**Product**
A floor-standing pulsed Nd:YAG laser machine that cuts and drills small metal parts.

**Who needs it**
- Job shops and toolmakers with small batches and odd-shaped parts.
- Dealers install it, align it and service it on site.

**Targets**
- 120 machines a year. Middle-priced: cost matters, but not ahead of steady cutting.
- Average beam power of at least 250 W, from three-phase 380 V and 9 kW.
- Cutting area of at least 180 x 180 mm.
- Takes thin sheet lying on the table and parts up to 150 mm tall.
- 20 kg of work and fixture anywhere on the table.
- 80 mm/s in both horizontal directions. Positions repeat within 0.05 mm.
- The operator sees the working point on a screen, and where the beam will land before firing.
- Table 550 to 750 mm above the floor, for seated loading.
- Wearing parts of the light source can be changed without realigning the mirrors.

**Size and mass**
- At most 2,400 wide, 900 deep and 1,650 mm high, at any table position, with doors shut and without the customer's own leads.
- At most 450 kg without chiller. It rolls into place, then stands firm.

**Must fit**
- Fixtures with M6 screws on a 50 mm grid.
- The customer's chiller: 12 mm hoses, 2 bar.
- Cutting gas: 6 mm hose, up to 4 bar at the nozzle.
- A foot pedal.

**Surroundings and safety**
- Metal dust and spatter; cooling water close to high voltage.
- Used in a closed laser room, so the table may stay open for loading.
- IEC 60825-1 class 4 and IEC 60204-1. Opening the beam's cover must stop the laser, and so must the room's door contact.

**Our shop**
An ordinary machine builder's: machining, sheet metal, welding, electrical assembly and painting. Outside suppliers offer castings, extrusions, mouldings, forgings, grinding, gears, circuit boards and plating.

The designer's answer:

**Moving the work, not the beam**

The table carries 20 kg over a small area, and the beam must stay aligned for months. I can move the nozzle over fixed work or the work under a fixed nozzle. Moving optics save floor space, but every error of a guide then tilts a mirror. With only about 200 mm of travel, moving the work costs little room, so the beam stands still.

That sets the layout. A low pedestal carries the table at 654 mm, for a seated operator. A tall cabinet beside it holds the electrics and carries the optical housing on its roof, with the beam at 1,290. The head hangs from the housing's end, 602 out from the cabinet. A column behind the table would make a shorter, stiffer path from nozzle to work, and 900 of depth leaves room for one. But it would stand in the way of odd-shaped parts that reach past the table, so I accept the overhang.

The two frames are welded from 40 x 40 x 3 tube and joined by four M8 bolts. A granite bed of 850 x 600 x 100 would weigh about 150 kg, a third of the mass allowed. A 20 mm aluminium plate weighs 27 kg and takes the lower slide's screws directly.

**Two equal slides**

X and Y use the same slide, one on the other. Belts are cheaper, but even a pulley only 48 mm round moves 0.24 mm per full step of a 200-step motor, so I take ball screws. A lead of 5 gives 0.025 mm per step; a lead of 10 would give 0.05 and use up the whole allowance. At 80 mm/s the screw turns at 16 rev/s.

About 40 kg moves on X. At 1 m/s² that needs 40 N, plus drag. The 1.2 N m stepper gives 2π x 1.2 x 0.9 / 0.005 = 1,357 N stalled, and I count on 600 N at speed. So the motor has ample reserve, and the stall sizes the end stops: two 16 mm polyurethane pads share it at 3.4 MPa. The limit sensors sit 4 mm ahead of the pads, and braking takes 80² / (2 x 1,000) = 3.2 mm. Two angular-contact bearings hold the screw at the motor end; the other end floats.

The worst guide load is 20 kg on a table corner at the end of Y. On the lower slide's worst block that makes 200/4 + 200 x 319/(2 x 78) + 200 x 260/(2 x 108) = 700 N. The upper slide and the plate add some 130 N, and the sum is still light for a size 15 rail, rated at over 11 kN a block.

Against dust, a stainless cover runs the slide's length. The carriage dips under its skirts and rises outside them, with 2 mm below the skirt and 3 beside it.

**A resonator that survives a lamp change**

One xenon lamp pumps a 7 x 145 rod. Diode pumping wastes less power but is too dear for a middle-priced machine. At about 3% efficiency, 9 kW gives some 270 W, which only a test can confirm. The chiller carries the heat away: at 18 l/min the water warms by 9 / (0.3 x 4.2) = 7 K.

The lamp lies 22 above the rod and draws out lengthwise. Its 240 mm, started at the end block's face 79 from the chamber's middle, reach to 319. The mirror stands begin at 330, so they stay put. All stands share one milled channel, with 0.15 of room over its width. Each mirror plate sits on three M6 x 0.5 screws 44 apart, so a turn tilts it by 11 mrad, and nuts lock them. The shutter blade stands inside the resonator, where it stops the lasing and has no beam to absorb.

**The head**

A 3x expander widens the beam to 21 mm for a 100 mm lens. The beam is parallel there, so only the lens tube, its carriage and the nozzle need to move, not the whole head. They weigh 17 N. An 8 x 2 ball screw needs 0.006 N m for that, less than the motor's detent torque, so there is no brake. I set the 0.45 N m motor to 0.15, which limits a nozzle driven into the work to 2π x 0.15 x 0.9 / 0.002 = 424 N. At the neck's far end, 197 away, that makes 84 N m. The weakest ring there, 31.4 over a 25 bore, sees 84,000 / 1,820 = 46 MPa. 6061-T6 yields at some 270, which leaves room for the groove's notch and the nut's preload. Work driven sideways into the tip is worse: a stalled X makes 1,357 x 471 / 1,820 = 351 MPa. So before release X and Y need a lower current, or the nozzle a joint that gives way.

A 5 mm glass shields the lens. If the work closes the nozzle, the regulator's full 6 bar bends it with 1.24 x 0.6 x 16² / 5² = 7.6 MPa, and silica breaks at some 50. A camera looks down through the turning mirror, and a red pointer shines along the beam's path from behind the rear mirror.

**High voltage beside water**

The pulse supply and capacitor bank are bought 19 inch units of 32 and 22 kg, and stand one over the other below the cabinet's deck. One thick hose brings lamp leads, water, gas and signals from the housing to the cabinet's side. A rubber seal keeps leaks out of it, and the housing drains beyond the cabinet. The slides' cables run through the pedestal.

Emergency stop, room door and the switches of hood and head cover each open both channels of a safety relay. Flow switch, chiller contact, key and stop button follow in series. Any of them drops two contactors, and the shutter springs shut.

**What 120 a year allows**

Moulds would serve too few pieces, and castings would still need most of the milling. Skins are laser-cut and folded DC01, which asks for plain bends and pressed-in nuts. Vented doors and louvred panels go on the turret punch. Two sections repeat over enough length for extrusion dies: about 118 m a year of slide base and 165 m of optical base. Extrusions twist, so the slide base has 1 mm of stock on its underside and floor, milled off before the rails go on. Head, carriages and stands are milled from 6061 block, and round optical parts are turned. Rails, screws, motors, optics and switchgear are bought.

**Building and servicing**

Frames are welded, coated, put on castors and bolted together. Racks and the wired drive panel slide in. Each slide is built on the bench, swung square about one dowel, then bolted down. The chamber is leak-tested before it enters the housing. The head follows, located by a spigot and dowel at each end of its neck; hood, drawer and doors come last. Racks draw out at the front; the drive panel comes out at the rear.

**Against the brief**

- Cutting area: met, 208 between sensors on each axis.
- Part height: met. The raised tip stands at least 164 above the plate, and the focus reaches the bare table. Thin sheet needs packing under it, though, or a through cut marks the plate, so a grate 40 high must come in the box, with a 3 mm steel tray under it to take the beam, which has spread there to 37 x 21 / 100 = 8 mm. Neither is in the model yet.
- 20 kg anywhere: met for strength. On a corner it bends the plate with about 3 x 200 / 10² = 6 MPa, or 18 at a hole, against 270. Spread along the plate's left or right edge, it makes that edge sag by 200 x 98² x (98 + 197) / (3 x 69,000 x 33,300) = 0.08 mm. A corner sags more; to be tested.
- 80 mm/s: met by calculation.
- 0.05 mm repeatability: to be tested.
- 250 W: to be tested. 9 kW input: missed by up to 0.7 kW at full load, since the pulse supply alone is rated at 9 and computer, monitor and the two small supplies come on top. Capped at 8.3, the pulse supply leaves 249 W at 3%: can the buyer feed 9.7?
- Screen view: to be tested. The camera sees some 1.5 mm of the work through the tip, and no lamp lights it; if a test finds the room's light too weak there, the head needs one. Aiming spot: met, but only with the shutter open and the lamp held off, since the shut blade blocks the pointer too. With the shutter shut, a crosshair on the screen shows it, which the dealer sets by a test shot.
- Table height: met, 654, though the closed pedestal leaves a seated operator no room for the knees. Its top, at 480, is too low for them anyway: would the buyer accept sitting sideways?
- Wearing parts without realigning: met for the lamp. Changing the flow tubes or the reflector disturbs the rod, so the mirrors must then be checked. Two dowels bring each end block back, where its screws alone would let it lift by 0.25; a test must show how well.
- Size: met, 2,147 x 796 x 1,456 with the table at its outermost.
- Mass: estimated at 325 kg, to be weighed.
- Rolling and standing: met. On its feet, the castors hang 2 mm clear.
- Fixtures, hose sizes and pedal: met. The dealer plugs in the last short gas hose. Gas at 4 bar: met by calculation. The 1.5 mm tip then passes 2.1 g/s of air. That loses 0.0225 x 4.3 / 0.004 x 5.9 x 28² / 2 = 56,000 Pa in 4.3 m of hose with a 4 mm bore, and 1.5 x 5.9 x 112² / 2 = 56,000 Pa in the nozzle's elbow, so the nozzle needs 5.1 bar behind it. A 4 bar regulator would leave it about 3; the one fitted gives 6, with 0.9 over for valve and unions. Whether 2 bar drives 18 l/min through the water circuit is to be tested.
- Hood stops the laser: met, except while the service key bridges its switch for setting the mirrors. That key can stay on with the hood back in place, which IEC 60825-1 forbids, so closing the hood must be made to end the bridging. The head's screwed cover would bare the beam just as well, so it has a switch like the hood's, which the key doesn't bridge. With that cover off the shutter stays shut and blocks the pointer, so while the dealer sets the turning mirror, a helper must take off the hood and hold the blade open by hand. The lamp has no supply then.
- Room door stops the laser: met. Its two-pole contact plugs into a socket of its own at the rear, in both channels of the safety relay; in series with the chiller contact it would have only one.
- Dust and spatter: to be tested.
- Emission warning for class 4: met. The first press of the green button lights a yellow lamp on the console, and the second starts the laser's supply. The interface board allows that only while the lamp draws current, so a dead lamp stops the laser.
- Remaining points of the two standards: to be tested.
- Cost: not costed.

The weak spots are my own trades. The path from nozzle to table runs through two frames and a long overhang, whose give must still be worked out. The steppers have no encoders, so a lost step goes unseen: they need them, or a check against a limit sensor before each job. The table swings 60 mm past the pedestal's left side, and needs 560 mm free from that side to any wall, plus whatever the work juts out past the plate, lest it crush someone. The cabinet doors have no switches, so their latches lock by key, and the terminals of both racks behind them are shrouded.

design.py (build123d, millimetres) builds the pieces and their assembly, and ends with product, the parts list, where each made piece names the folder of its shop programs. Its other words: bodies: what moves as one, the first standing still; joins: how the copies of a body hold; joints: a tree, each at 0 in the pose drawn; after: joints that move first; holds_by: the pair that keeps a setting, or hand, or load; stops: copies that meet at the end of a range; loops: pins that close a linkage; couples: gears, screws, belts and cables; cables: drawn only; order: each copy with the way it comes from, and how far; show: about six seconds of the product at work; comes_out: pulls right out; along: threaded on before the wire is fixed; carries: the load of its use; yearly: how many are made in a year; spec: the ratings, loads, sizes and flows of such a product; drives: what moves each axis; tools: tool points with their payload; unit: two parts of one bought reducer or screw; tolerances: datums, sizes and fits that matter, by piece. Part 1 of 6:

FILE: design.py
"""Pulsed Nd:YAG cutting and drilling machine: cross table on a pedestal, control cabinet, optical housing and focusing head."""

import math

from build123d import *


UP, DOWN, RIGHT, LEFT, BACK, FRONT = (0, 0, 1), (0, 0, -1), (1, 0, 0), (-1, 0, 0), (0, 1, 0), (0, -1, 0)
BOTH = (-1, 1)
PITCH = {3: 0.5, 4: 0.7, 5: 0.8, 6: 1, 8: 1.25, 16: 2}  # ISO 261
CLEARANCE = {3: 3.4, 4: 4.5, 5: 5.5, 6: 6.6, 8: 9}  # ISO 273
COUNTERBORE = {3: 6.5, 4: 8, 5: 9.5}
FINE = 1  # pitch of the optical threads
DRILL_POINT, LEAD_IN, DOWEL, DOWEL_PROUD = 140, 0.5, 5, 8
CLAMP_GAP = 0.2  # under a cap or flange, so that it bears on what it clamps
SLIP = 0.04  # comes off a spigot that is pushed in by hand
PAD_D, PAD_T, PAD_PROUD = 16, 6, 3  # polyurethane end stops, each glued in a recess
SMALL_SWITCH, SENSING_GAP = (24, 8), 0.6  # limit sensor: it sees steel at 2.5 mm and aluminium at 1 mm

# Frames and skins
FLOOR_GAP, DEPTH = 80, 750
SKIN, THICK_SHEET, RELIEF = 1.5, 2, 4  # the inside bend radius is one thickness
TUBE, TUBE_WALL, TUBE_R = 40, 3, 4.5
BAR_W, BAR_T = 100, 8
POST = SKIN + TUBE / 2
INSIDE = SKIN + TUBE
SILL = FLOOR_GAP + BAR_T
FOOT_Y, CASTOR_Y, CASTOR_HOLES = 62, 48, 46
CLINCH_HOLE = 5.4  # for an M4 self-clinching nut
FRAME_HOLE = 12  # for an M8 bolt, with room for a welded frame's scatter

# Pedestal
PEDESTAL_W, PEDESTAL_TOP = 850, 480
PEDESTAL_X = -PEDESTAL_W / 2
PEDESTAL_FOOT_X, PEDESTAL_CASTOR_X = 362, 232
TIE_Y, TIE_Z, TIE_ACCESS = (175, 575), (132, PEDESTAL_TOP - POST), 24  # bolts between the frames
PANEL_W, SIDE_PANEL_W, PANEL_H, PANEL_Z = 686, 590, 278, 278
PANEL_LAP, PANEL_SCREW, HOOK_X = 28, 15, 200
DUCT_D, DUCT_RISE, FAN_HOLES = 115, 40, 105  # 120 mm fan
LOUVRE_L, LOUVRE_W, LOUVRE_H, LOUVRE_PITCH, LOUVRES = 55, 10, 4, 15, 12
LOUVRE_X, LOUVRE_LOW = (-270, -166, 166, 270), -86
TOP_D, TOP_T, TOP_Y = 600, 20, 355
TOP_BOLTS, TOP_RECESS, BEARER_W = (700, 450), (30, 12), 60
CABLE_HOLE, CABLE_HOLE_Y, SPARE_HOLE_X = 30, 688, -60
Y_CABLE_X, X_CABLE, BUSH_HOLE = -600, (-212, 520), 20

# Cabinet
CABINET_W, SHOULDER, CONSOLE_TOP, CONSOLE_Y, CONSOLE_LEAN = 900, 840, 1185, 205, 15
CONSOLE_BROW = CONSOLE_Y + (CONSOLE_TOP - SHOULDER) * math.tan(math.radians(CONSOLE_LEAN))
CABINET_X = CABINET_W / 2
CABINET_FOOT_X, CABINET_CASTOR_X = 418, 258
FLOOR_TOP, DECK_TOP, PARTITION_X, PARTITION_Y = SILL + THICK_SHEET, 750, 313, (SKIN, 560)
DECK_UNDER = DECK_TOP - THICK_SHEET
CONSOLE_POST_Y, THROUGH_Y, THROUGH_Z = 370, 600, 300
DOORS = {"Narrow door": (169, 443, 234, 594), "Wide door": (595, 430, 506, 622)}  # middle x, middle z, width, height
DOOR_PROUD, DOOR_DEPTH, DOOR_GAP, PIVOT, PIVOT_HOLE, WASHER_T = 2, 22, 2, 12, 6.3, 1.6
LATCH_IN, LATCH_RISE, LATCH_HOLE = 48, 25, 20.3
LUG_W, LUG_D, LUG_T, DOOR_FLOAT, PIN_D, PIN_L = 24, 20, 4, 1, 6, 5
HINGE_FLANGE, DOOR_SWING, DOOR_STOP_IN = 14, 98, 8  # the racks draw out past the open door and between its stops
STAY_PINS, STAY_Z, STAY_W, STAY_T, ANCHOR_D = ((-180, -DOOR_PROUD), (-172, 22)), 733, 14, 3, 20  # pins on door and deck, from the pivot
VENT_D, VENT_PITCH = 4, 7.5
VENTS = {"Narrow door": ((12, 6), [(x, -251 + 68 * k) for x in (-55, 55) for k in range(3)]),
         "Wide door": ((15, 12), [(-112 + 140 * i, -234 + 117 * k) for i in range(3) for k in range(5)])}  # holes a block, middles of the blocks
DRAWER_X, DRAWER_Z, DRAWER_W, DRAWER_H, DRAWER_PROUD = 312, 797, 510, 56, 14
TRAY_W, TRAY_L, TRAY_H, RUNNER_L, RUNNER_T, RUNNER_Y, RUNNER_HOLES = 440, 300, 36, 300, 10, 5, (40, 250)
PULL_CUT = (98, 18)
BEZEL_H, BEZEL_S, BEZEL_SCREW, BEZEL_LAP = 322, 177, 10, 16  # S runs up the console's slope
MONITOR_X, MONITOR_BEZEL_W, CONTROL_X, CONTROL_BEZEL_W = 260, 436, 690, 340
SCREEN, SCREEN_RISE, KEY_NOTCH = (340, 270), 5, (71, 15)
MONITOR_T, VESA, BRIDGE_W, BRIDGE_FLANGE, BRIDGE_END = 40, 100, 130, 18, 490  # VESA 100
TOUCH_X, TOUCH_CUT, TOUCH_T, TOUCH_SCREW = -30, (192, 138), 30, 85
CLAMP_T, CLAMP_REACH, CLAMP_HOLES = 4, 16, 40
BUTTON_X, BUTTON_PITCH, BUTTON_HOLE = 115, 70, 22.3  # IEC 60947-5-1
WARNING_AT = (TOUCH_X, 115)  # emission lamp, above the touch panel
CONTACT_BLOCK, ISOLATOR_BODY = (30, 40, 50), (60, 64, 76)  # width, height, depth from the panel's face
SIDE_CONTROLS, SIDE_CONTROL_Z = {"main": 520, "key": 600, "service": 660}, 1020  # y on the right side
MOUSE_HOLE = (500, 13, 14)
REAR_OPENING, REAR_PANEL, REAR_SCREWS, REAR_Z, FAN_X = (760, 380), (800, 420), (780, 300), (450, 942), (60, 240)
GRILLE_D, GRILLE_RINGS = 9, ((14, 6), (27, 12), (40, 18), (53, 24))
SERVICE_Z, EARTH_X, STUD_L, STUD_FLANGE, TOOTHED_T, FAN_T = 170, 758, 16, 1, 0.7, 38
DOOR_STUD, STRAP_Y, BEZEL_STUD = (15, 60), 32, (-30, -115)  # earth studs: in from the hinge edge and under the middle; on the floor; on the bezel
SERVICES = {"mains": (800, 25.3), "water in": (640, 22.3), "water out": (580, 22.3), "gas in": (480, 14.3),
            "chiller": (380, 16.3), "pedal": (330, 16.3), "door": (280, 16.3)}  # x and hole in the rear skin
DRAIN_D, FLOOR_DRAINS = 10, [(x, 635) for x in range(550, 671, 30)]  # under the water unions
RACK_X, RACK_Y, RACK_HOLES, RACK_PITCH, RACK_H, RACK_ANGLE = 586, 45, (465, 190.5), 300, 264, (25, 3)  # 19 inch rack
RACK_Z = [(FLOOR_TOP + DECK_UNDER + s * RACK_PITCH) / 2 for s in BOTH]
SHELF_Y = (110, 560)
PC_AT, PC_FEET, VALVE_AT, VALVE_FEET = (170, 310), (196, 300), (450, 600), 116

# Drive panel
DRIVE_AT, DRIVE_PANEL, DRIVE_SCREWS, SLOT_Y, CABLE_SLOT = (450, 515), (740, 370), (726, 280), 665, (690, 34, 10)
DRIVER_X, DRIVER_Y, DRIVER_HOLES, DRIVER_H = (130, 180, 230), 548, 112, 76
DIN_X, DIN_Y, DIN_L, DIN_HOLES, DIN_H = 640, (540, 400), 310, 280, 7.5  # EN 60715, 35 x 7.5
SWITCHGEAR = {"Supply 24 V": (40, 125, 114), "Supply 48 V": (63, 125, 114), "Terminal row": (50, 60, 50), "Contactor": (45, 80, 90),
              "Safety relay": (22.5, 100, 114), "Fuse holder": (18, 80, 62), "Breaker": (54, 80, 72)}  # width, length, height
ON_RAILS = {"24 V": ("Supply 24 V", 515, 0), "48 V": ("Supply 48 V", 577, 0), "terminals": ("Terminal row", 645, 0),
            "second contactor": ("Contactor", 702, 0), "first contactor": ("Contactor", 752, 0),
            "safety": ("Safety relay", 560, 1), "fuse": ("Fuse holder", 620, 1), "breaker": ("Breaker", 740, 1)}  # piece, x, rail
BOARD_AT, BOARD, BOARD_HOLES, STANDOFF = (370, 545), (190, 110, 1.6), [(x, y) for x in (-90, 0, 90) for y in (-50, 50)], 10
BOARD_PLUGS = {"computer": (-62, 46), "warning": (-49, 47), "key": (-35, 47), "pedal": (-23, 47), "chiller": (-11, 47), "fan 1": (10, 47), "valve": (19, 47),
               "gate": (31, 47), "flow": (43, 47), "fan 2": (52, 47), "shutter": (64, 47), "pointer": (77, 47), "camera": (87, 36),
               "x": (-74, -47), "y": (-53, -47), "z": (-32, -47), "panel": (-11, -47), "stop": (14, -47), "start": (28, -47), "safety": (42, -47),
               "contactor": (56, -47), "supply": (76, -47)}

# Slide: u along it from the knob's end, v across, w up
SLIDE_L, SLIDE_W, SLIDE_H, SLIDE_RISE, END_T, COVER_T, SKIRT = 515, 170, 65, 72, 12, 1.2, 22
X_SLIDE, Y_SLIDE_FRONT = (-750, 400), 143
TABLE_AT = (-499, 422)
MID_TRAVEL, HALF_TRAVEL, CHEEK_U, LEAD = 208, 108, 60, 5  # at mid-travel the middle of the table is under the beam
BASE_HALF, BASE_T, WALL_V, WALL_H = 83.5, 12, (57, 67), 41
SLIDE_STOCK = 1  # milled off the profile's underside and floor, to take out its bow and twist
END_SCREWS = [(v, w) for v in (-62, 62) for w in (10, 35)]
COVER_SCREW_V = 40
SCREW_W = 33
RAIL_V, RAIL_W, RAIL_L, RAIL_SEAT, RAIL_HOLES = 39, 15, 390, 11, range(-180, 181, 60)  # size 15 profile rail
BLOCK_U, BLOCK_L, BLOCK_W, BLOCK_H, BLOCK_HOLES = 54, 61, 34, 28, 26
CARRIAGE_L, CHEEK_V, CHEEK_T, ROOF_UNDER, ROOF_TOP = 170, 95, 14, 54, 62
STOP_U = MID_TRAVEL + HALF_TRAVEL + CARRIAGE_L / 2 + PAD_PROUD
STOP_V, STOP_W, STOP_BLOCK, STOP_HOLES = 42, 49, (22, 20, 49), 11
CROSSING_U = X_SLIDE[1] - Y_SLIDE_FRONT
MOUNT_V, MOUNT_U, END_MOUNT_U = 75.5, (CROSSING_U - CHEEK_V, CROSSING_U + CHEEK_V), (40, 475)
DOWEL_OFFSET, DOWEL_POSITION = 12, 0.03  # the position is the diameter of a hole's tolerance zone
BASE_DOWEL, TABLE_DOWELS = (CROSSING_U - CHEEK_V, DOWEL_OFFSET), [(s * DOWEL_OFFSET, s * CHEEK_V) for s in BOTH]
NUT_FACE, NUT_FLANGE, NUT_HOUSING, NUT_D, NUT_PCD = -8, 10, (30, 50), 28, 38  # 1605 ball nut
OVERRUN, SENSOR_V, LEAD_GROOVE = 4, 6, (19, 28)  # a sensor sees the nut's flange so far before the stop; braking from full speed takes 3.2
SENSOR_U = [MID_TRAVEL + NUT_FACE - NUT_FLANGE / 2 + s * (HALF_TRAVEL - OVERRUN + NUT_FLANGE / 2) for s in BOTH]
NUT_HOLES = [(NUT_PCD / 2 * math.cos(math.radians(a)), NUT_PCD / 2 * math.sin(math.radians(a))) for a in (-45, 0, 45, 135, 180, 225)]
HOUSING_SCREWS = [(u, v) for u in (0, 16) for v in (-20.5, 20.5)]
THRUST_U, MOTOR_U, THRUST_W, CAP_HOLES, CAP_T = 372, 442, 40, 28, 3
DRIVE_BLOCK_SCREWS = [(u, v) for u in (401, 423) for v in (-8, 8)]
NEMA23_HOLES, NEMA23_PILOT = 47.14, 38.1  # NEMA 23
SOCKET_V, SOCKET_W = 44, 26
KNOB_D, KNOB_L, KNOB_BORE, KNOB_SCREW = 28, 28, (10, 20), 9
TABLE_W, TABLE_T, TABLE_GRID, TABLE_HOLES, TABLE_SCREW_U = 400, 10, 50, 8, 40
TABLE_TOP = PEDESTAL_TOP + TOP_T + 2 * SLIDE_RISE + TABLE_T

# Optical housing: y and z from the beam
BEAM_Y, BEAM_Z, HOUSING_X, HOUSING_L, HOUSING_HALF = 410, 1290, -405, 1400, 80
HOUSING_UNDER = CONSOLE_TOP - BEAM_Z
BENCH, LIP, KNUCKLE, HOOD_TOP, HOOD_HALF, HOOD_T = -55, -47, -14, 70, 66, 2
RIB_PITCH, RIB_GROOVE = 14, (5, 2)
END_CAP_T, LEDGE, HOOD_SCREW_Y = 12, 12, 50
BASE_X = (HOUSING_X + END_CAP_T, HOUSING_X + HOUSING_L - END_CAP_T)
TROUGH_HALF, TROUGH_FLOOR, BENCH_SCREW_Y = 28, 7, 43
CAP_SCREWS = [(y, z) for y in (-59, 59) for z in (-91, -66)]
BASE_BOLTS = [(x, y) for x in (80, 830) for y in (-17, 17)]
GLAND_AT = (32, 49)
BASE_EARTH, GAS_OUTLET, SPLITTER_AT = (860, BENCH_SCREW_Y, BENCH), (-345, 14), (-335, 42, BENCH)
CHANNEL_HALF, CHANNEL_DEPTH, UPSTAND = 58, 1.5, 6  # the milled channel lines up all the optics; the hood laps over the upstand
CHANNEL_ROOM, SHOULDER_ROOM = 0.15, 0.2  # over the width: a foot in the channel, and the chamber between the insulator's shoulders
BASE_DRAINS = [(x, y) for x in (930, 960) for y in (-18, 18)]  # beyond the cabinet's side
HOOD_SWITCH, HOOD_SWITCH_HOLES, MAGNET_GAP = (13, 36, 26), 22, 2
HOSE_D, HOSE_BORE, HOSE_Z, HOSE_FLANGE, HOSE_HOLES, HOSE_FLANGE_T = 50, 42, -70, 64, 52, 4
HOSE_ENTRY_Z = 560
HOSE_PATH = [(HOUSING_X + HOUSING_L + HOSE_FLANGE_T, BEAM_Z + HOSE_Z), (1060, BEAM_Z + HOSE_Z), (1146, 1118), (1243, HOSE_ENTRY_Z),
             (CABINET_W + HOSE_FLANGE_T, HOSE_ENTRY_Z)]
HOSE_BENDS = (80, 250, 165)
LANES = {"water in": (12, -1.5, 14), "water out": (12, -1.5, -14), "anode": (11, -13, 7), "cathode": (11, -13, -7), "earth": (7, 10, 11), "gas": (6, -2, 0),
         "z": (5, 5, -3.5), "camera": (4, 5, 3), "shutter": (4, 9, -12), "pointer": (4, 14, 2), "hood": (4, 14, -5),
         "cover": (3, 9.6, -0.7)}  # diameter, rise and side in the hose

# Resonator
CHAMBER_X, MIRROR_REACH, POINTER_X, EXPANDER_X = 380, 330, 800, -220  # the lamp draws out between chamber and mirror
STAND_T, STAND_HALF, STAND_FOOT, FOOT_HALF = 15, 32, 10, CHANNEL_HALF - CHANNEL_ROOM / 2
TILT_GAP, TILT_T, TILT_ARM = 5, 12, 22
FINE_SCREWS = [(-TILT_ARM, TILT_ARM), (TILT_ARM, TILT_ARM), (TILT_ARM, -TILT_ARM)]
SEATS, SEAT_D, SEAT_T, BALL_D, BALL_SUNK = ("Vee seat", "Cone seat", "Flat seat"), 8, 4, 4, 1  # the vee points at the cone
SPRING_SCREWS = [(0, TILT_ARM), (TILT_ARM, 0)]
SPRING_D, SPRING_WIRE, SPRING_FITTED, SPRING_FREE, SPRING_POCKET = 7.5, 0.9, 12, 17, 3
MIRROR_D, MIRROR_T, MIRROR_THREAD = 20, 5, 22
BEAM_TUBE_D, BEAM_TUBE_L = 16, 120
BEAM_TUBE_SCREWS = [(14 * math.cos(math.radians(a)), 14 * math.sin(math.radians(a))) for a in (30, 150, 270)]
CHAMBER_L, CHAMBER_HALF, CHAMBER_TOP, CAVITY_D, CHAMBER_SCREWS, END_BLOCK_T = 110, 35, 47, 50, 54, 24
INSULATOR_L, INSULATOR_T, INSULATOR_SCREWS, CHAMBER_FEET = 260, 20, 70, (60, 44)
POST_Y, POST_H, LUG_PALM, LUG_REACH = 33, 30, 2.5, 26  # the lamp leads end on insulated posts
ROD_D, ROD_L, LAMP_D, LAMP_L, LAMP_RISE, ROD_THREAD, LAMP_THREAD = 7, 145, 9, 240, 22, 12, 15
CAVITY_Z = LAMP_RISE / 2
GLAND_THREAD_L, GLAND_NOSE, GLAND_HEAD, GLAND_DEPTH, GLAND_SEAL = 7.5, 9.5, 11, 12, 1.5  # the seat squeezes a cord of 1.8 to GLAND_SEAL
SEAL_LEAD_ANGLE = 30  # of the cone that leads each O-ring into its seat
HOLDER_BORE, ROD_PROUD = 8.5, 0.5  # the rod's end stands free in the beam's way through its holder
HOLDER_BORE_DEPTH = (CHAMBER_L - ROD_L) / 2 + END_BLOCK_T + GLAND_HEAD + ROD_PROUD
HOLDER_DRILL_DEPTH = HOLDER_BORE_DEPTH + HOLDER_BORE / 2 / math.tan(math.radians(DRILL_POINT / 2))
PORT_X, PORT_THREAD, WATER_BORE, ELBOW_D, ELECTRODE_X, REFLECTOR_PIN_Y = 10, 14, 10, 19, 113, -17
WATER_Y = CHAMBER_HALF + 0.8 * ELBOW_D
EXPANDER_D, SOLENOID_HOLES, SHUTTER_FEET = 36, 18, (30, 46)
SOLENOID_SHAFT_D, SOLENOID_DEPTH, BLADE_THREAD, BLADE_THREAD_L = 6, 17, 4, 8  # the nut clamps the blade against the shaft's shoulder
SHUTTER_AT, BLADE_X, SENSOR_DROP, SENSOR_L = (CHAMBER_X + MIRROR_REACH - 4, -BENCH_SCREW_Y, 0), -21, 22, 30

# Head: x, y and z from where the beam turns down
NOZZLE_X, HEAD_HALF, HEAD_FRONT, HEAD_BACK, HEAD_UNDER, HEAD_TOP = -602, 51, -32, 70, -220, 48
HEAD_PLATE, HEAD_FLOOR_T = 12, 8
HEAD_LOW, HEAD_HIGH, HEAD_SIDE, HEAD_REAR = HEAD_UNDER + HEAD_FLOOR_T, HEAD_TOP - HEAD_PLATE, HEAD_HALF - HEAD_PLATE, HEAD_BACK - HEAD_PLATE
LID_SCREWS, BACK_SCREWS_Z = [(-38, 64), (31, 64), (45, -17), (45, 36)], (-180, -90, 0)
COVER_SCREWS_Z = (-198, -88)
NECK_D, NECK_FLANGE, NECK_FLANGE_T, NECK_SCREWS = 54, (64, 76), 11, 46
COLLAR_D, COLLAR_T = 58, 5
BEAM_BORE, NECK_SPIGOT, NECK_THREAD, PILOT_L = 25, 34, 33, 16
NECK_PIN, NECK_PIN_Y, NECK_PIN_IN = (6, 28), -22, 10
WEDGE_HALF, WEDGE_GAP, CELL, CELL_T, TURNING_MIRROR = 28, 0.8, 54, 8, (40, 4)
CELL_PIVOT, CELL_PULL, CELL_PUSH = (32, 0), [(-20, y) for y in (-20, 20)], [(-23.5, y) for y in (-13, 13)]
SLEEVE_D, SLEEVE_WALL, SLEEVE_L, SLEEVE_IN, BUSH_D = 25, 0.5, 185, 8, 52
Z_SCREW_Y, Z_LEAD, Z_RAIL_X, Z_RAIL_L, Z_RAIL_HOLES, Z_BLOCK_Z, Z_BLOCK_HOLES = 46, 2, -29, 245, range(-100, 101, 25), 6, 20
Z_RAIL_Z = (HEAD_LOW + HEAD_HIGH) / 2
Z_BLOCK_FACE, LEG_T = HEAD_REAR - 13, 13  # size 12 miniature guide
Z_THRUST = (HEAD_TOP - 9, HEAD_TOP + 3)  # two 706 bearings
SHELF_UNDER, SHELF_TOP, FLAG_STEP, LOW_PAD, HIGH_PAD = -46, -34, 3, (18, 38), (Z_RAIL_X, Z_BLOCK_FACE - LEG_T / 2)
Z_NUT_HOLES = [(10.5 * math.cos(math.radians(a)), 10.5 * math.sin(math.radians(a))) for a in (30, 150, 210, 330)]  # 0802 ball nut
COLUMN, COLUMN_SCREW = (48, 44, 70), 17
NEMA17_HOLES, NEMA17_PILOT = 31, 22  # NEMA 17
CAMERA_BLOCK, CAMERA_D, CAMERA_L, CAMERA_SCREWS, CAMERA_LOCK = (48, 44, 36), 25, 60, [(-17, -15), (17, 15)], 22
TUBE_D, TUBE_THREAD, NOZZLE_THREAD = 48, 33, 44
SLEEVE_GAP = 1.5  # all round the fixed sleeve, over which the lens tube slides without touching
TUBE_BORE = SLEEVE_D + 2 * SLEEVE_GAP
RING_Z, RING_D, RING_H, NOZZLE_D, CONE_Z, TIP_Z = -357, 58, 19, 50, -428, -471
LENS_Z, LENS, WINDOW_Z, WINDOW, GAS_Z = -375, (30, 5), -406, (40, 5), -422  # the focus lies 1 mm under the tip; 6 bar bends the window with 7.6 MPa
TIP_L, TIP_THREAD, TIP_SHANK, NOZZLE_SET = 15, 10, 12, 1.5  # the nozzle is set up or down by NOZZLE_SET and locked by its ring
TIP_D, TIP_LAND, GAS_ELBOW_D = 16, 5, 12  # the land is knurled
Z_UP, Z_DOWN = 3, BEAM_Z + TIP_Z - TABLE_TOP - 0.5  # on the lower stop the tip is 0.5 over the bare table
Z_SENSORS = [(44, SHELF_TOP + Z_UP - 2), (44, SHELF_UNDER + FLAG_STEP - Z_DOWN + 0.5)]  # the lower one trips with the focus on the table
Z_LEAD_HOLE = (31, 50)
COVER_MAGNET = (-31, HEAD_FRONT + SKIN + HOOD_SWITCH[2] / 2)  # on the head's cover; its switch hangs behind it from the top plate
COVER_SWITCH = (COVER_MAGNET[0], COVER_MAGNET[1] + HOOD_SWITCH[2] + MAGNET_GAP)


def grid(a, b):
    """The four corners of a hole pattern a by b."""
    return [(i * a / 2, k * b / 2) for i in BOTH for k in BOTH]


def facing(points, way):
    """Places at the points, with z along way."""
    return [Location(Plane(p, z_dir=way)) for p in points]


def block(x, y, z, mode=Mode.ADD):
    """A box between two values on each axis."""
    with Locations(tuple(sum(s) / 2 for s in (x, y, z))):
        Box(*(abs(s[1] - s[0]) for s in (x, y, z)), mode=mode)


def span(size, middle=0):
    return middle - size / 2, middle + size / 2


def boss(points, way, d, height):
    with Locations(*facing(points, way)):
        Cylinder(d / 2, height, align=(Align.CENTER, Align.CENTER, Align.MIN))


def drill(points, way, d, depth):
    """Holes into the face that looks along way. A hole at a thread's own diameter is tapped through."""
    with Locations(*facing(points, way)):
        Cylinder(d / 2, depth, align=(Align.CENTER, Align.CENTER, Align.MAX), mode=Mode.SUBTRACT)


def turned(*profile):
    """A body of revolution about z through (diameter, z) points."""
    with BuildPart() as part:
        with BuildSketch(Plane.XZ):
            Polygon(*[(d / 2, z) for d, z in profile], align=None)
        revolve(axis=Axis.Z)
    return part.part


def ring(outside, bore, z0, z1):
    return turned((bore, z0), (outside, z0), (outside, z1), (bore, z1))


def sink(points, way, *profile):
    """Stepped holes through (diameter, depth) points."""
    tool = turned((0, 0), *[(d, -z) for d, z in profile])
    with Locations(*facing(points, way)):
        add(tool, mode=Mode.SUBTRACT)


def tap(points, way, d, depth):
    """Blind threads, drilled three pitches deeper."""
    core, bottom = round(d - PITCH[d], 1), depth + 3 * PITCH[d]
    sink(points, way, (d, 0), (d, depth), (core, depth), (core, bottom), (0, bottom + core / 2 / math.tan(math.radians(DRILL_POINT / 2))))


def counterbore(points, way, screw, head, depth):
    sink(points, way, (COUNTERBORE[screw], 0), (COUNTERBORE[screw], head), (CLEARANCE[screw], head), (CLEARANCE[screw], depth), (0, depth))


def seat(points, way, d, depth):
    """Bores that fit, with a lead-in."""
    sink(points, way, (d + 2 * LEAD_IN, 0), (d, LEAD_IN), (d, depth), (0, depth))


def dowel_holes(points, way, d, depth):
    """Blind reamed holes, drilled 3 deeper."""
    core = round(d - 0.2, 1)
    sink(points, way, (d + 2 * LEAD_IN, 0), (d, LEAD_IN), (d, depth), (core, depth), (core, depth + 3),
         (0, depth + 3 + core / 2 / math.tan(math.radians(DRILL_POINT / 2))))


def pad_recess(points, way, proud=PAD_PROUD):
    """Leaves a stop pad room to bulge."""
    drill(points, way, PAD_D + 1, PAD_T - proud)


def outline(*corners):
    """A sketch through (x, y) or (x, y, radius) corners, counter-clockwise."""
    with BuildSketch() as sketch:
        Polygon(*[c[:2] for c in corners], align=None)
        for c in corners:
            if len(c) > 2:
                fillet(sketch.vertices().sort_by_distance((*c[:2], 0))[0], c[2])
    return sketch.sketch


def symmetric(*half):
    """The corners of a right half, from the bottom up, and their mirror images."""
    return [*half, *[(-c[0], *c[1:]) for c in reversed(half)]]


def beside(path, gap):
    """The path, moved by gap to its left."""
    points = [Vector(*p) for p in path]
    normals = [Vector(a.Y - b.Y, b.X - a.X).normalized() for a, b in zip(points, points[1:])]
    moved = [p + (m + n) * (gap / (1 + m.dot(n))) for p, m, n in zip(points, normals[:1] + normals, normals + normals[-1:])]
    return [(p.X, p.Y) for p in moved]


def folded(path, t=SKIN):
    """The section of a sheet whose outside runs along the path, which turns left at each bend."""
    inner = beside(path, t)[::-1]
    return outline(path[0], *[(*p, 2 * t) for p in path[1:-1]], path[-1], inner[0], *[(*p, t) for p in inner[1:-1]], inner[-1])


def channel(width, height, t=SKIN):
    return folded([(-width / 2, height), (-width / 2, 0), (width / 2, 0), (width / 2, height)], t)


def along_x(sketch, x, mode=Mode.ADD):
    """Extrudes a sketch in y and z between two values of x."""
    extrude(Plane.YZ.offset(x[0]) * sketch, amount=x[1] - x[0], dir=RIGHT, mode=mode)


def along_y(sketch, y, mode=Mode.ADD):
    """Extrudes a sketch in x and z between two values of y."""
    extrude(Plane.XZ.offset(-y[0]) * sketch, amount=y[1] - y[0], dir=BACK, mode=mode)


def along_z(sketch, z, mode=Mode.ADD):
    """Extrudes a sketch in x and y between two values of z."""
    extrude(Plane.XY.offset(z[0]) * sketch, amount=z[1] - z[0], dir=UP, mode=mode)


def rounded(x, y, r):
    return outline((x[0], y[0], r), (x[1], y[0], r), (x[1], y[1], r), (x[0], y[1], r))


def holes(points, d):
    """Round holes in the open sketch."""
    with Locations(*points):
        Circle(d / 2, mode=Mode.SUBTRACT)


def windows(points, w, h, r=2):
    """Openings in the open sketch."""
    with Locations(*points):
        RectangleRounded(w, h, r, mode=Mode.SUBTRACT)


def hexagon(flats, z, mode=Mode.ADD):
    with BuildSketch() as sketch:
        RegularPolygon(flats / 2, 6, major_radius=False)
    along_z(sketch.sketch, z, mode)


# Frames

TUBES = {"Pedestal post": PEDESTAL_TOP - 2 * SKIN - SILL, "Pedestal rail": PEDESTAL_W - 2 * INSIDE, "Side rail": DEPTH - 2 * INSIDE,
         "Front post": SHOULDER - 2 * SKIN - SILL, "Rear post": CONSOLE_TOP - SKIN - SILL, "Console post": CONSOLE_TOP - INSIDE - DECK_TOP,
         "Console rail": DEPTH - INSIDE - CONSOLE_POST_Y + TUBE / 2, "Cross rail": CABINET_W - 2 * INSIDE}


def square_tube(name):
    with BuildPart() as part:
        with BuildSketch():
            RectangleRounded(TUBE, TUBE, TUBE_R)
            RectangleRounded(TUBE - 2 * TUBE_WALL, TUBE - 2 * TUBE_WALL, TUBE_R - TUBE_WALL, mode=Mode.SUBTRACT)
        extrude(amount=TUBES[name])
    return part.part


def make_pedestal_post():
    return square_tube("Pedestal post")


def make_pedestal_rail():
    return square_tube("Pedestal rail")


def make_side_rail():
    """The bolts between the frames clamp its outer wall; the inner wall lets the tool through."""
    with BuildPart() as part:
        add(square_tube("Side rail"))
        drill([(TUBE / 2, 0, y - INSIDE) for y in TIE_Y], RIGHT, FRAME_HOLE, TUBE_WALL)
        drill([(-TUBE / 2, 0, y - INSIDE) for y in TIE_Y], LEFT, TIE_ACCESS, TUBE_WALL)
    return part.part


def make_front_post():
    return square_tube("Front post")


def make_rear_post():
    return square_tube("Rear post")


def make_console_post():
    return square_tube("Console post")


def make_console_rail():
    return square_tube("Console rail")


def make_cross_rail():
    return square_tube("Cross rail")


def foot_bar(width, foot_x, castor_x):
    """Carries two posts, two levelling feet and two castors."""
    with BuildPart() as part:
        with BuildSketch():
            with Locations((0, SKIN + BAR_W / 2)):
                Rectangle(width - 2 * SKIN, BAR_W)
            holes([(s * foot_x, FOOT_Y) for s in BOTH], 16)
            holes([(s * castor_x + x, CASTOR_Y + y) for s in BOTH for x, y in grid(CASTOR_HOLES, CASTOR_HOLES)], 6)
        extrude(amount=BAR_T)
    return part.part


def make_pedestal_foot_bar():
    return foot_bar(PEDESTAL_W, PEDESTAL_FOOT_X, PEDESTAL_CASTOR_X)


def make_cabinet_foot_bar():
    return foot_bar(CABINET_W, CABINET_FOOT_X, CABINET_CASTOR_X)


def make_plate_bearer():
    with BuildPart() as part:
        with BuildSketch():
            Rectangle(TUBES["Pedestal rail"], BEARER_W)
            holes([(x, 0) for x in span(TOP_BOLTS[0])], 8)
        extrude(amount=BAR_T)
    return part.part


def make_housing_bearer():
    with BuildPart() as part:
        with BuildSketch():
            Rectangle(TUBES["Cross rail"], BAR_W)
            holes([(x - CABINET_X, y) for x, y in BASE_BOLTS], 8)
        extrude(amount=BAR_T)
    return part.part


# Pedestal


def panel_screws(width):
    return [(x, PANEL_H / 2 - PANEL_SCREW) for x in span(width - 2 * PANEL_SCREW)]


def make_pedestal_skin():
    """Front, top and rear in one sheet."""
    with BuildPart() as part:
        along_x(folded([(DEPTH, FLOOR_GAP), (DEPTH, PEDESTAL_TOP), (0, PEDESTAL_TOP), (0, FLOOR_GAP)]), span(PEDESTAL_W - 2 * SKIN))
        along_y(rounded(span(PANEL_W - 2 * PANEL_LAP), span(PANEL_H - 2 * PANEL_LAP, PANEL_Z), 2), (0, DEPTH), Mode.SUBTRACT)
        drill([(x, 0, PANEL_Z + z) for x, z in panel_screws(PANEL_W)], FRONT, CLINCH_HOLE, DEPTH)
        drill([(x, TOP_Y + y, PEDESTAL_TOP) for x, y in grid(*TOP_BOLTS)], UP, FRAME_HOLE, SKIN)
        cable_ways = [(SPARE_HOLE_X, CABLE_HOLE_Y), (Y_CABLE_X, CABLE_HOLE_Y), X_CABLE]
        drill([(x - PEDESTAL_X, y, PEDESTAL_TOP) for x, y in cable_ways], UP, CABLE_HOLE, SKIN)
    return part.part


def make_pedestal_side():
    with BuildPart() as part:
        with BuildSketch():
            add(outline((0, FLOOR_GAP), (DEPTH, FLOOR_GAP), (DEPTH, PEDESTAL_TOP, 2 * SKIN), (0, PEDESTAL_TOP, 2 * SKIN)))
            windows([(DEPTH / 2, PANEL_Z)], SIDE_PANEL_W - 2 * PANEL_LAP, PANEL_H - 2 * PANEL_LAP)
            holes([(DEPTH / 2 + y, PANEL_Z + z) for y, z in panel_screws(SIDE_PANEL_W)], CLINCH_HOLE)
            holes([(y, z) for y in TIE_Y for z in TIE_Z], FRAME_HOLE)
        extrude(amount=SKIN)
    return part.part


def louvre_hood(z):
    """Open toward -y, falling to the sheet on the other three sides."""
    with BuildPart() as part:
        along_x(outline((-LOUVRE_W / 2, z), (LOUVRE_W / 2, z), (-LOUVRE_W / 2, z + LOUVRE_H)), span(LOUVRE_L))
        along_y(outline(*symmetric((LOUVRE_L / 2, z), (LOUVRE_L / 2 - LOUVRE_H, z + LOUVRE_H))), span(LOUVRE_W), Mode.INTERSECT)
    return part.part


def make_louvred_panel():
    louvres = [(x, LOUVRE_LOW + k * LOUVRE_PITCH) for x in LOUVRE_X for k in range(LOUVRES)]
    with BuildPart() as part:
        with BuildSketch():
            Rectangle(PANEL_W, PANEL_H)
            holes([(0, DUCT_RISE)], DUCT_D)
            holes([(x, DUCT_RISE + y) for x, y in grid(FAN_HOLES, FAN_HOLES)] + panel_screws(PANEL_W), CLEARANCE[4])
        extrude(amount=SKIN)
        hood, hollow = louvre_hood(SKIN), louvre_hood(0)
        with Locations(*louvres):
            add(hood)
            add(hollow, mode=Mode.SUBTRACT)
    return part.part


def make_side_panel():
    with BuildPart() as part:
        with BuildSketch():
            RectangleRounded(SIDE_PANEL_W, PANEL_H, 2)
            holes(panel_screws(SIDE_PANEL_W), CLEARANCE[4])
        extrude(amount=SKIN)
    return part.part


def make_panel_hook():
    """Stands on a panel's back and drops over the sill of its opening."""
    with BuildPart() as part:
        along_x(outline((0, 0), (0, -2.3), (-6, -2.3), (-8, -4.3), (-8, -12, 2), (18, -12, 2), (18, 0)), span(THICK_SHEET))
    return part.part


def make_top_plate():
    u, v = X_SLIDE[0] - PEDESTAL_X, X_SLIDE[1] - TOP_Y
    with BuildPart() as part:
        along_z(rounded(span(PEDESTAL_W - 2), span(TOP_D), 3), (0, TOP_T))
        bolts = [(x, y, TOP_T) for x, y in grid(*TOP_BOLTS)]
        drill(bolts, UP, *TOP_RECESS)
        drill(bolts, UP, FRAME_HOLE, TOP_T)
        tap([(u + a, v + s * MOUNT_V, TOP_T) for a in MOUNT_U + END_MOUNT_U for s in BOTH], UP, 6, 12)
        seat([(u + BASE_DOWEL[0], v + BASE_DOWEL[1], TOP_T)], UP, DOWEL, TOP_T)
        drill([(X_CABLE[0] - PEDESTAL_X, X_CABLE[1] - TOP_Y, TOP_T)], UP, BUSH_HOLE, TOP_T)
    return part.part


# Cabinet


def cabinet_profile():
    return outline((0, FLOOR_GAP), (DEPTH, FLOOR_GAP), (DEPTH, CONSOLE_TOP), (CONSOLE_BROW, CONSOLE_TOP, 2 * SKIN), (CONSOLE_Y, SHOULDER), (0, SHOULDER, 2 * SKIN))


def make_left_side():
    with BuildPart() as part:
        with BuildSketch():
            add(cabinet_profile())
            holes([(y, z) for y in TIE_Y for z in TIE_Z], FRAME_HOLE)
            holes([(THROUGH_Y, THROUGH_Z)], CABLE_HOLE)
        extrude(amount=SKIN)
    return part.part


def make_right_side():
    with BuildPart() as part:
        with BuildSketch():
            add(cabinet_profile())
            holes([(BEAM_Y, HOSE_ENTRY_Z)], HOSE_BORE + 2)
            holes([(BEAM_Y + y, HOSE_ENTRY_Z + z) for y, z in grid(HOSE_HOLES, HOSE_HOLES)], CLINCH_HOLE)
            holes([(y, SIDE_CONTROL_Z) for y in SIDE_CONTROLS.values()], BUTTON_HOLE)
        extrude(amount=SKIN)
    return part.part


def make_front_skin():
    """The face round the doors and the shoulder."""
    with BuildPart() as part:
        along_x(folded([(CONSOLE_Y + 5, SHOULDER), (0, SHOULDER), (0, FLOOR_GAP)]), (SKIN, CABINET_W - SKIN))
        for x, z, w, h in DOORS.values():
            along_y(rounded(span(w + 2 * DOOR_GAP, x), span(h + 2 * DOOR_GAP, z), 1), (0, SKIN), Mode.SUBTRACT)
        along_y(rounded(span(TRAY_W + 2 * RUNNER_T, DRAWER_X), span(TRAY_H + 6, DRAWER_Z), 1), (0, SKIN), Mode.SUBTRACT)
    return part.part


CONSOLE = Pos(0, CONSOLE_Y, SHOULDER) * Rot(90 - CONSOLE_LEAN, 0, 0)  # y up the slope, z out of it
BEZELS = ((MONITOR_X, MONITOR_BEZEL_W), (CONTROL_X, CONTROL_BEZEL_W))


def bezel_screws(width):
    return [(x, k * (BEZEL_H / 2 - BEZEL_SCREW)) for x in span(width - 2 * BEZEL_SCREW) for k in (-1, 0, 1)]


def make_console_skin():
    """The slope and the roof."""
    toe = (CONSOLE * Pos(0, 0.4, 0)).position
    with BuildPart() as part:
        along_x(folded([(DEPTH - SKIN, CONSOLE_TOP), (CONSOLE_BROW, CONSOLE_TOP), (toe.Y, toe.Z)]), (SKIN, CABINET_W - SKIN))
        with BuildSketch(Plane(CONSOLE)):
            for x, w in BEZELS:
                with Locations((x, BEZEL_S)):
                    RectangleRounded(w - 2 * BEZEL_LAP, BEZEL_H - 2 * BEZEL_SCREW, 2)
                    with Locations(*bezel_screws(w)):
                        Circle(CLINCH_HOLE / 2)
            with Locations(MOUSE_HOLE[:2]):
                Circle(MOUSE_HOLE[2] / 2)
        extrude(amount=-SKIN, mode=Mode.SUBTRACT)
        drill([(x, BEAM_Y + y, CONSOLE_TOP) for x, y in BASE_BOLTS], UP, FRAME_HOLE, SKIN)
    return part.part


def make_rear_skin():
    with BuildPart() as part:
        with BuildSketch():
            with Locations((CABINET_X, (FLOOR_GAP + CONSOLE_TOP) / 2)):
                Rectangle(CABINET_W - 2 * SKIN, CONSOLE_TOP - FLOOR_GAP)
            windows([(CABINET_X, z) for z in REAR_Z], *REAR_OPENING)
            holes([(CABINET_X + x, z + y) for z in REAR_Z for x, y in grid(*REAR_SCREWS)], CLINCH_HOLE)
            for x, d in SERVICES.values():
                holes([(x, SERVICE_Z)], d)
        extrude(amount=SKIN)
    return part.part


def make_rear_panel():
    with BuildPart() as part:
        with BuildSketch():
            RectangleRounded(*REAR_PANEL, 2)
            holes(grid(*REAR_SCREWS) + [(f + x, y) for f in FAN_X for x, y in grid(FAN_HOLES, FAN_HOLES)], CLEARANCE[4])
            for r, count in GRILLE_RINGS:
                with Locations(*[(f, 0) for f in FAN_X]), PolarLocations(r, count):
                    Circle(GRILLE_D / 2, mode=Mode.SUBTRACT)
        extrude(amount=SKIN)
    return part.part


def between_posts(notch_x, notch_y, width=CABINET_W):
    """A frame's inside, less its corners."""
    x, y = width / 2 - SKIN, DEPTH / 2 - SKIN
    return outline(*symmetric((x - notch_x, -y), (x - notch_x, notch_y - y), (x, notch_y - y), (x, y - notch_y), (x - notch_x, y - notch_y), (x - notch_x, y)))


PC_SCREWS = [(PC_AT[0] + x, PC_AT[1] + y) for x, y in grid(*PC_FEET)]
VALVE_SCREWS = [(x, VALVE_AT[1]) for x in span(VALVE_FEET, VALVE_AT[0])]


def make_floor():
    with BuildPart() as part:
        along_z(between_posts(46, FOOT_Y + 14), (0, THICK_SHEET))
        drill([(x - CABINET_X, y - DEPTH / 2, THICK_SHEET) for x, y in PC_SCREWS + VALVE_SCREWS], UP, CLINCH_HOLE, THICK_SHEET)
        drill([(x - CABINET_X, y - DEPTH / 2, THICK_SHEET) for x, y in FLOOR_DRAINS], UP, DRAIN_D, THICK_SHEET)
    return part.part


def make_pedestal_floor():
    with BuildPart() as part:
        along_z(between_posts(76, FOOT_Y + 14, PEDESTAL_W), (0, SKIN))
    return part.part


def make_deck():
    y = DRIVE_AT[1] - DEPTH / 2
    with BuildPart() as part:
        with BuildSketch():
            add(between_posts(TUBE + 0.5, TUBE + 0.5))
            windows([(0, y)], DRIVE_PANEL[0] - 30, DRIVE_PANEL[1] - 30, 5)
            holes([(a, y + b) for a, b in grid(*DRIVE_SCREWS)], CLINCH_HOLE)
        extrude(amount=THICK_SHEET)
    return part.part


def make_partition():
    """Its front flange backs the strip between the doors."""
    with BuildPart() as part:
        along_z(folded([(-15, PARTITION_Y[0]), (0, PARTITION_Y[0]), (0, PARTITION_Y[1]), (-15, PARTITION_Y[1])]), (0, DECK_UNDER - FLOOR_TOP))
    return part.part


def make_rack_shelf():
    with BuildPart() as part:
        along_x(folded([(SHELF_Y[1], -25), (SHELF_Y[1], 0), (SHELF_Y[0], 0), (SHELF_Y[0], -25)]), (0, CABINET_W - INSIDE - PARTITION_X))
    return part.part


RACK_EDGE = 17.5  # from the angle's corner to its holes


def make_rack_angle():
    leg, t = RACK_ANGLE
    with BuildPart() as part:
        along_z(outline((0, 0), (leg, 0), (leg, t), (t, t), (t, leg), (0, leg)), (0, DECK_UNDER - FLOOR_TOP))
        drill([(RACK_EDGE, 0, z - FLOOR_TOP) for middle in RACK_Z for z in span(RACK_HOLES[1], middle)], FRONT, CLEARANCE[6], t)
    return part.part


def make_door_lug():
    """Takes a pivot pin; on edge, it is a latch's keeper."""
    with BuildPart() as part:
        along_z(outline(*symmetric((LUG_W / 2, 0), (LUG_W / 2, LUG_D, 4))), (0, LUG_T))
        drill([(0, PIVOT - DOOR_PROUD - SKIN, LUG_T)], UP, 4, LUG_T)
    return part.part


def make_door_stop():
    """Reaches round behind the door's flange."""
    flange = DOOR_DEPTH - DOOR_PROUD
    with BuildPart() as part:
        along_z(outline((-10, SKIN), (-3, SKIN), (-3, flange, 2), (8, flange), (8, flange + 8, 3), (-10, flange + 8, 3)), span(LUG_T))
    return part.part


def make_door_stay():
    """The end of its slot stops the door before the door's face meets the skin."""
    on_door, on_deck = [Vector(*p) for p in STAY_PINS]
    near, far = (on_deck - on_door).length - 3, (on_deck - on_door.rotate(Axis.Z, DOOR_SWING)).length - (PIVOT_HOLE - PIN_D) / 2
    with BuildPart() as part:
        with BuildSketch():
            SlotCenterPoint((far / 2, 0), (-1, 0), STAY_W)
            holes([(0, 0)], PIVOT_HOLE)
            SlotCenterPoint(((near + far) / 2, 0), (far, 0), PIVOT_HOLE, mode=Mode.SUBTRACT)
        extrude(amount=STAY_T)
    return part.part


def make_stay_anchor():
    with BuildPart() as part:
        boss([(0, 0, 0)], UP, ANCHOR_D, DECK_UNDER - STAY_Z)
        tap([(0, 0, 0)], DOWN, 4, 8)
    return part.part


def pan(w, h, depth, right):
    """A sheet on z = 0 with four flanges folded up; the right one has a depth of its own."""
    along_y(folded([(-w / 2, depth), (-w / 2, 0), (w / 2, 0), (w / 2, right)]), span(h - 2 * RELIEF))
    along_x(channel(h, depth), span(w - 2 * RELIEF))


def vent_holes(name):
    """In the door's own plane, where y points to the floor."""
    (columns, rows), blocks = VENTS[name]
    return [(x + (i - (columns - 1) / 2) * VENT_PITCH, (k - (rows - 1) / 2) * VENT_PITCH - z) for x, z in blocks for i in range(columns) for k in range(rows)]


def plain_door(name):
    w, h = DOORS[name][2:]
    with BuildPart() as part:
        pan(w, h, DOOR_DEPTH, HINGE_FLANGE)
        drill([(w / 2 - PIVOT, h / 2, PIVOT)], BACK, PIVOT_HOLE, h)
        drill([(LATCH_IN - w / 2, -LATCH_RISE, SKIN)], UP, LATCH_HOLE, SKIN)
    return part.part


def vented_door(name):
    centres = vent_holes(name)
    x, y = [(min(c) - VENT_D, max(c) + VENT_D) for c in zip(*centres)]
    field = rounded(x, y, 1)
    perforated = Face(field.face().outer_wire(), [Wire.make_circle(VENT_D / 2, Plane((*c, 0))) for c in centres])
    with BuildPart() as part:
        add(plain_door(name))
        along_z(field, (0, SKIN), Mode.SUBTRACT)
        extrude(perforated, amount=SKIN, dir=UP)
    return part.part


def make_narrow_door():
    return vented_door("Narrow door")


def make_wide_door():
    return vented_door("Wide door")


def make_drawer_front():
    with BuildPart() as part:
        pan(DRAWER_W, DRAWER_H, DRAWER_PROUD, DRAWER_PROUD)
        along_z(rounded(span(PULL_CUT[0]), span(PULL_CUT[1]), 2), (0, SKIN), Mode.SUBTRACT)
    return part.part


def make_drawer_tray():
    front = SKIN - DRAWER_PROUD
    with BuildPart() as part:
        along_y(channel(TRAY_W, TRAY_H), (front, front + TRAY_L - RELIEF))
        along_x(folded([(front, 0), (front + TRAY_L, 0), (front + TRAY_L, TRAY_H - 14)]), span(TRAY_W - 2 * RELIEF))
        drill([(TRAY_W / 2, RUNNER_Y + y, TRAY_H / 2) for y in RUNNER_HOLES], RIGHT, CLEARANCE[4], TRAY_W)
    return part.part


RUNNER_FIXINGS = (20, RUNNER_L - 20)


def make_runner_bracket():
    with BuildPart() as part:
        along_y(folded([(0, DRAWER_Z + 18 - DECK_TOP), (0, 0), (22, 0)], THICK_SHEET), span(RUNNER_L))
        drill([(0, y - RUNNER_L / 2, DRAWER_Z - DECK_TOP) for y in RUNNER_FIXINGS], LEFT, CLINCH_HOLE, THICK_SHEET)
    return part.part

def make_monitor_bezel():
    x, (low, high) = SCREEN[0] / 2, span(SCREEN[1], SCREEN_RISE)
    window = outline((-x, low), (x - KEY_NOTCH[0], low), (x - KEY_NOTCH[0], low - KEY_NOTCH[1]), (x, low - KEY_NOTCH[1]), (x, high), (-x, high))
    with BuildPart() as part:
        with BuildSketch():
            RectangleRounded(MONITOR_BEZEL_W, BEZEL_H, 2)
            add(window, mode=Mode.SUBTRACT)
            holes(bezel_screws(MONITOR_BEZEL_W), CLEARANCE[4])
        extrude(amount=SKIN)
    return part.part


def make_control_bezel():
    with BuildPart() as part:
        with BuildSketch():
            RectangleRounded(CONTROL_BEZEL_W, BEZEL_H, 2)
            windows([(TOUCH_X, 0)], *TOUCH_CUT, 1)
            holes([(BUTTON_X, k * BUTTON_PITCH) for k in (-1, 0, 1)] + [WARNING_AT], BUTTON_HOLE)
            holes(bezel_screws(CONTROL_BEZEL_W), CLEARANCE[4])
        extrude(amount=SKIN)
    return part.part


def make_monitor_bridge():
    """Runs behind the monitor, from the left side to the strip between the bezels."""
    with BuildPart() as part:
        along_x(folded(symmetric((BRIDGE_W / 2, -BRIDGE_FLANGE), (BRIDGE_W / 2, 0))), (SKIN, BRIDGE_END))
        drill([(MONITOR_X + x, y, 0) for x, y in grid(VESA, VESA)], UP, CLEARANCE[4], SKIN)
    return part.part


def make_bridge_end():
    """Ties the monitor bridge to the console's skin."""
    with BuildPart() as part:
        along_x(rounded(span(BRIDGE_W + 8), (-BRIDGE_FLANGE - 4, MONITOR_T - SKIN), 2), (0, THICK_SHEET))
    return part.part


def make_panel_clamp():
    """Screwed to the touch panel's back; two pressure screws in it bear on the bezel and draw the panel home."""
    with BuildPart() as part:
        with BuildSketch():
            add(rounded((-8, CLAMP_REACH + 8), span(CLAMP_HOLES + 16), 3))
            holes([(0, y) for y in span(CLAMP_HOLES)], CLEARANCE[4])
            holes([(CLAMP_REACH, y) for y in span(CLAMP_HOLES)], 4)
        extrude(amount=CLAMP_T)
    return part.part


DRIVER_SCREWS = [(x, y) for x in DRIVER_X for y in span(DRIVER_HOLES, DRIVER_Y)]
DIN_SCREWS = [(x, y) for x in span(DIN_HOLES, DIN_X) for y in DIN_Y]
STANDOFFS = [(BOARD_AT[0] + x, BOARD_AT[1] + y) for x, y in BOARD_HOLES]


def make_drive_panel():
    with BuildPart() as part:
        with BuildSketch():
            RectangleRounded(*DRIVE_PANEL, 3)
            windows([(0, SLOT_Y - DRIVE_AT[1])], *CABLE_SLOT)
            holes(grid(*DRIVE_SCREWS), CLEARANCE[4])
            holes([(x - DRIVE_AT[0], y - DRIVE_AT[1]) for x, y in DRIVER_SCREWS + DIN_SCREWS], CLINCH_HOLE)
            holes([(x - DRIVE_AT[0], y - DRIVE_AT[1]) for x, y in STANDOFFS], 4.2)
        extrude(amount=THICK_SHEET)
    return part.part


def make_interface_board():
    with BuildPart() as part:
        with BuildSketch():
            Rectangle(*BOARD[:2])
            holes(BOARD_HOLES, 3.2)
        extrude(amount=BOARD[2])
    return part.part


# Slides


def slide_section(stock=0):
    return symmetric((BASE_HALF, -stock), (BASE_HALF, BASE_T), (WALL_V[1], BASE_T), (WALL_V[1], WALL_H), (WALL_V[0], WALL_H), (WALL_V[0], BASE_T + stock))


STOP_SCREWS = [(STOP_U + STOP_BLOCK[0] / 2 + u, v) for u, v in grid(STOP_HOLES, 2 * STOP_V)]
SENSOR_SEAT = BASE_T - SMALL_SWITCH[1]


def make_slide_base():
    length = (END_T, SLIDE_L - END_T)
    with BuildPart() as part:
        along_x(outline(*slide_section()), length)
        for s in BOTH:  # rail seats, each with a shoulder
            block(length, (s * (RAIL_V - RAIL_W / 2), s * (WALL_V[0] - 1)), (RAIL_SEAT, BASE_T), Mode.SUBTRACT)
        along_z(outline((MOTOR_U - 13, -32, 5), (SLIDE_L, -32), (SLIDE_L, 32), (MOTOR_U - 13, 32, 5)), (3, BASE_T), Mode.SUBTRACT)  # motor well
        along_z(rounded((SENSOR_U[0] - 10, STOP_U + 14), LEAD_GROOVE, 4.4), (BASE_T - 3, BASE_T), Mode.SUBTRACT)  # for the sensors' leads
        for u in SENSOR_U:
            along_z(rounded(span(SMALL_SWITCH[1] + 1, u), span(SMALL_SWITCH[0] + 16, SENSOR_V), 4.4), (SENSOR_SEAT, BASE_T), Mode.SUBTRACT)
        drill([(u, SENSOR_V, 0) for u in SENSOR_U], DOWN, 3, SENSOR_SEAT)
        drill([(MID_TRAVEL + u, s * RAIL_V, RAIL_SEAT) for u in RAIL_HOLES for s in BOTH], UP, 4, RAIL_SEAT)
        drill([(u, s * MOUNT_V, BASE_T) for u in MOUNT_U + END_MOUNT_U for s in BOTH], UP, CLEARANCE[6], BASE_T)
        seat([(*BASE_DOWEL, 0)], DOWN, DOWEL + 0.02, BASE_T)
        counterbore([(u, v, 0) for u, v in DRIVE_BLOCK_SCREWS + STOP_SCREWS], DOWN, 5, 6.5, BASE_T)
        tap([(length[0], v, w) for v, w in END_SCREWS], LEFT, 5, 12)
        tap([(length[1], v, w) for v, w in END_SCREWS], RIGHT, 5, 12)
    return part.part


def make_stop_block():
    """Two of them bear the stalled motor's thrust, with 3.4 MPa in their pads."""
    length, width, height = STOP_BLOCK
    with BuildPart() as part:
        block((0, length), span(width), (0, height))
        pad_recess([(0, 0, STOP_W - RAIL_SEAT)], LEFT)
        tap([(u, 0, 0) for u in span(STOP_HOLES, length / 2)], DOWN, 5, 13)
    return part.part


def end_plate():
    top = SLIDE_H - COVER_T
    along_x(outline(*symmetric((BASE_HALF, 0), (BASE_HALF, top, 2))), (0, END_T))
    counterbore([(0, v, w) for v, w in END_SCREWS], LEFT, 5, 5, END_T)
    tap([(END_T / 2, s * COVER_SCREW_V, top) for s in BOTH], UP, 3, 6)


def make_knob_end_plate():
    with BuildPart() as part:
        end_plate()
        seat([(END_T, 0, SCREW_W)], RIGHT, 26, 9)  # 6000 bearing, floating
        drill([(0, 0, SCREW_W)], LEFT, 12, END_T)
        pad_recess([(END_T, s * STOP_V, STOP_W) for s in BOTH], RIGHT)
    return part.part


def make_motor_end_plate():
    with BuildPart() as part:
        end_plate()
        drill([(0, -SOCKET_V, SOCKET_W)], LEFT, 16, END_T)  # M16 x 1 for the socket
    return part.part


BLOCK_SCREWS = [(u + a, v + b) for u, v in grid(2 * BLOCK_U, 2 * RAIL_V) for a, b in grid(BLOCK_HOLES, BLOCK_HOLES)]


def make_carriage():
    """A bridge under the cover that dips below its skirts and rises in two cheeks; these stand off to the left on X and to the rear on Y."""
    (inner, outer), (heel, toe), end = span(CHEEK_T, CHEEK_V), span(CARRIAGE_L, CHEEK_U), CARRIAGE_L / 2
    pad, keel, gutter, tunnel, edge = RAIL_SEAT + BLOCK_H, 30, SLIDE_H - SKIRT - 2, THRUST_W / 2 + 0.5, WALL_V[0] - 1
    section = symmetric((tunnel, ROOF_UNDER), (tunnel, pad), (edge, pad), (edge, WALL_H + 2), (WALL_V[1] + 2, WALL_H + 2), (WALL_V[1] + 2, keel),
                        (outer, keel), (outer, SLIDE_RISE), (inner, SLIDE_RISE), (inner, gutter), (inner - 11, gutter), (inner - 11, ROOF_TOP))
    plan = symmetric((edge + 4, -end), (edge + 4, heel, 8.5), (outer, heel), (outer, toe), (inner, toe), (inner, end, 8.5))
    with BuildPart() as part:
        along_x(outline(*section), (-end, toe))
        along_z(Rot(0, 0, -90) * outline(*plan), (keel, SLIDE_RISE), Mode.INTERSECT)
        block((-end, end), (tunnel, RAIL_V - BLOCK_W / 2), (pad - 3, pad))  # datum shoulder for two guide blocks
        along_z(rounded(span(56), span(56), 7), (keel, ROOF_UNDER), Mode.SUBTRACT)
        counterbore([(u, v, ROOF_TOP) for u, v in BLOCK_SCREWS], UP, 4, 7.5, ROOF_TOP - pad)
        counterbore(sorted({(s * u, v, ROOF_TOP) for u, v in HOUSING_SCREWS for s in BOTH}), UP, 4, 4.2, ROOF_TOP - ROOF_UNDER)
        tap([(CHEEK_U + u, v, SLIDE_RISE) for a in (MOUNT_V, TABLE_SCREW_U) for u, v in grid(2 * a, 2 * CHEEK_V)], UP, 6, 12)
        dowel_holes([(CHEEK_U + u, v, SLIDE_RISE) for u, v in TABLE_DOWELS], UP, DOWEL, DOWEL_PROUD + 1)
    return part.part


def make_nut_housing():
    length, width = NUT_HOUSING
    with BuildPart() as part:
        block((NUT_FACE, NUT_FACE + length), span(width), (BASE_T + 2.5, ROOF_UNDER))  # out of the limit sensors' sight
        seat([(NUT_FACE, 0, SCREW_W)], LEFT, NUT_D + 0.5, length)  # room to set the nut on the screw's line
        tap([(NUT_FACE, v, SCREW_W + w) for v, w in NUT_HOLES], LEFT, 5, 12)
        tap([(u, v, ROOF_UNDER) for u, v in HOUSING_SCREWS], UP, 4, 10)
    return part.part
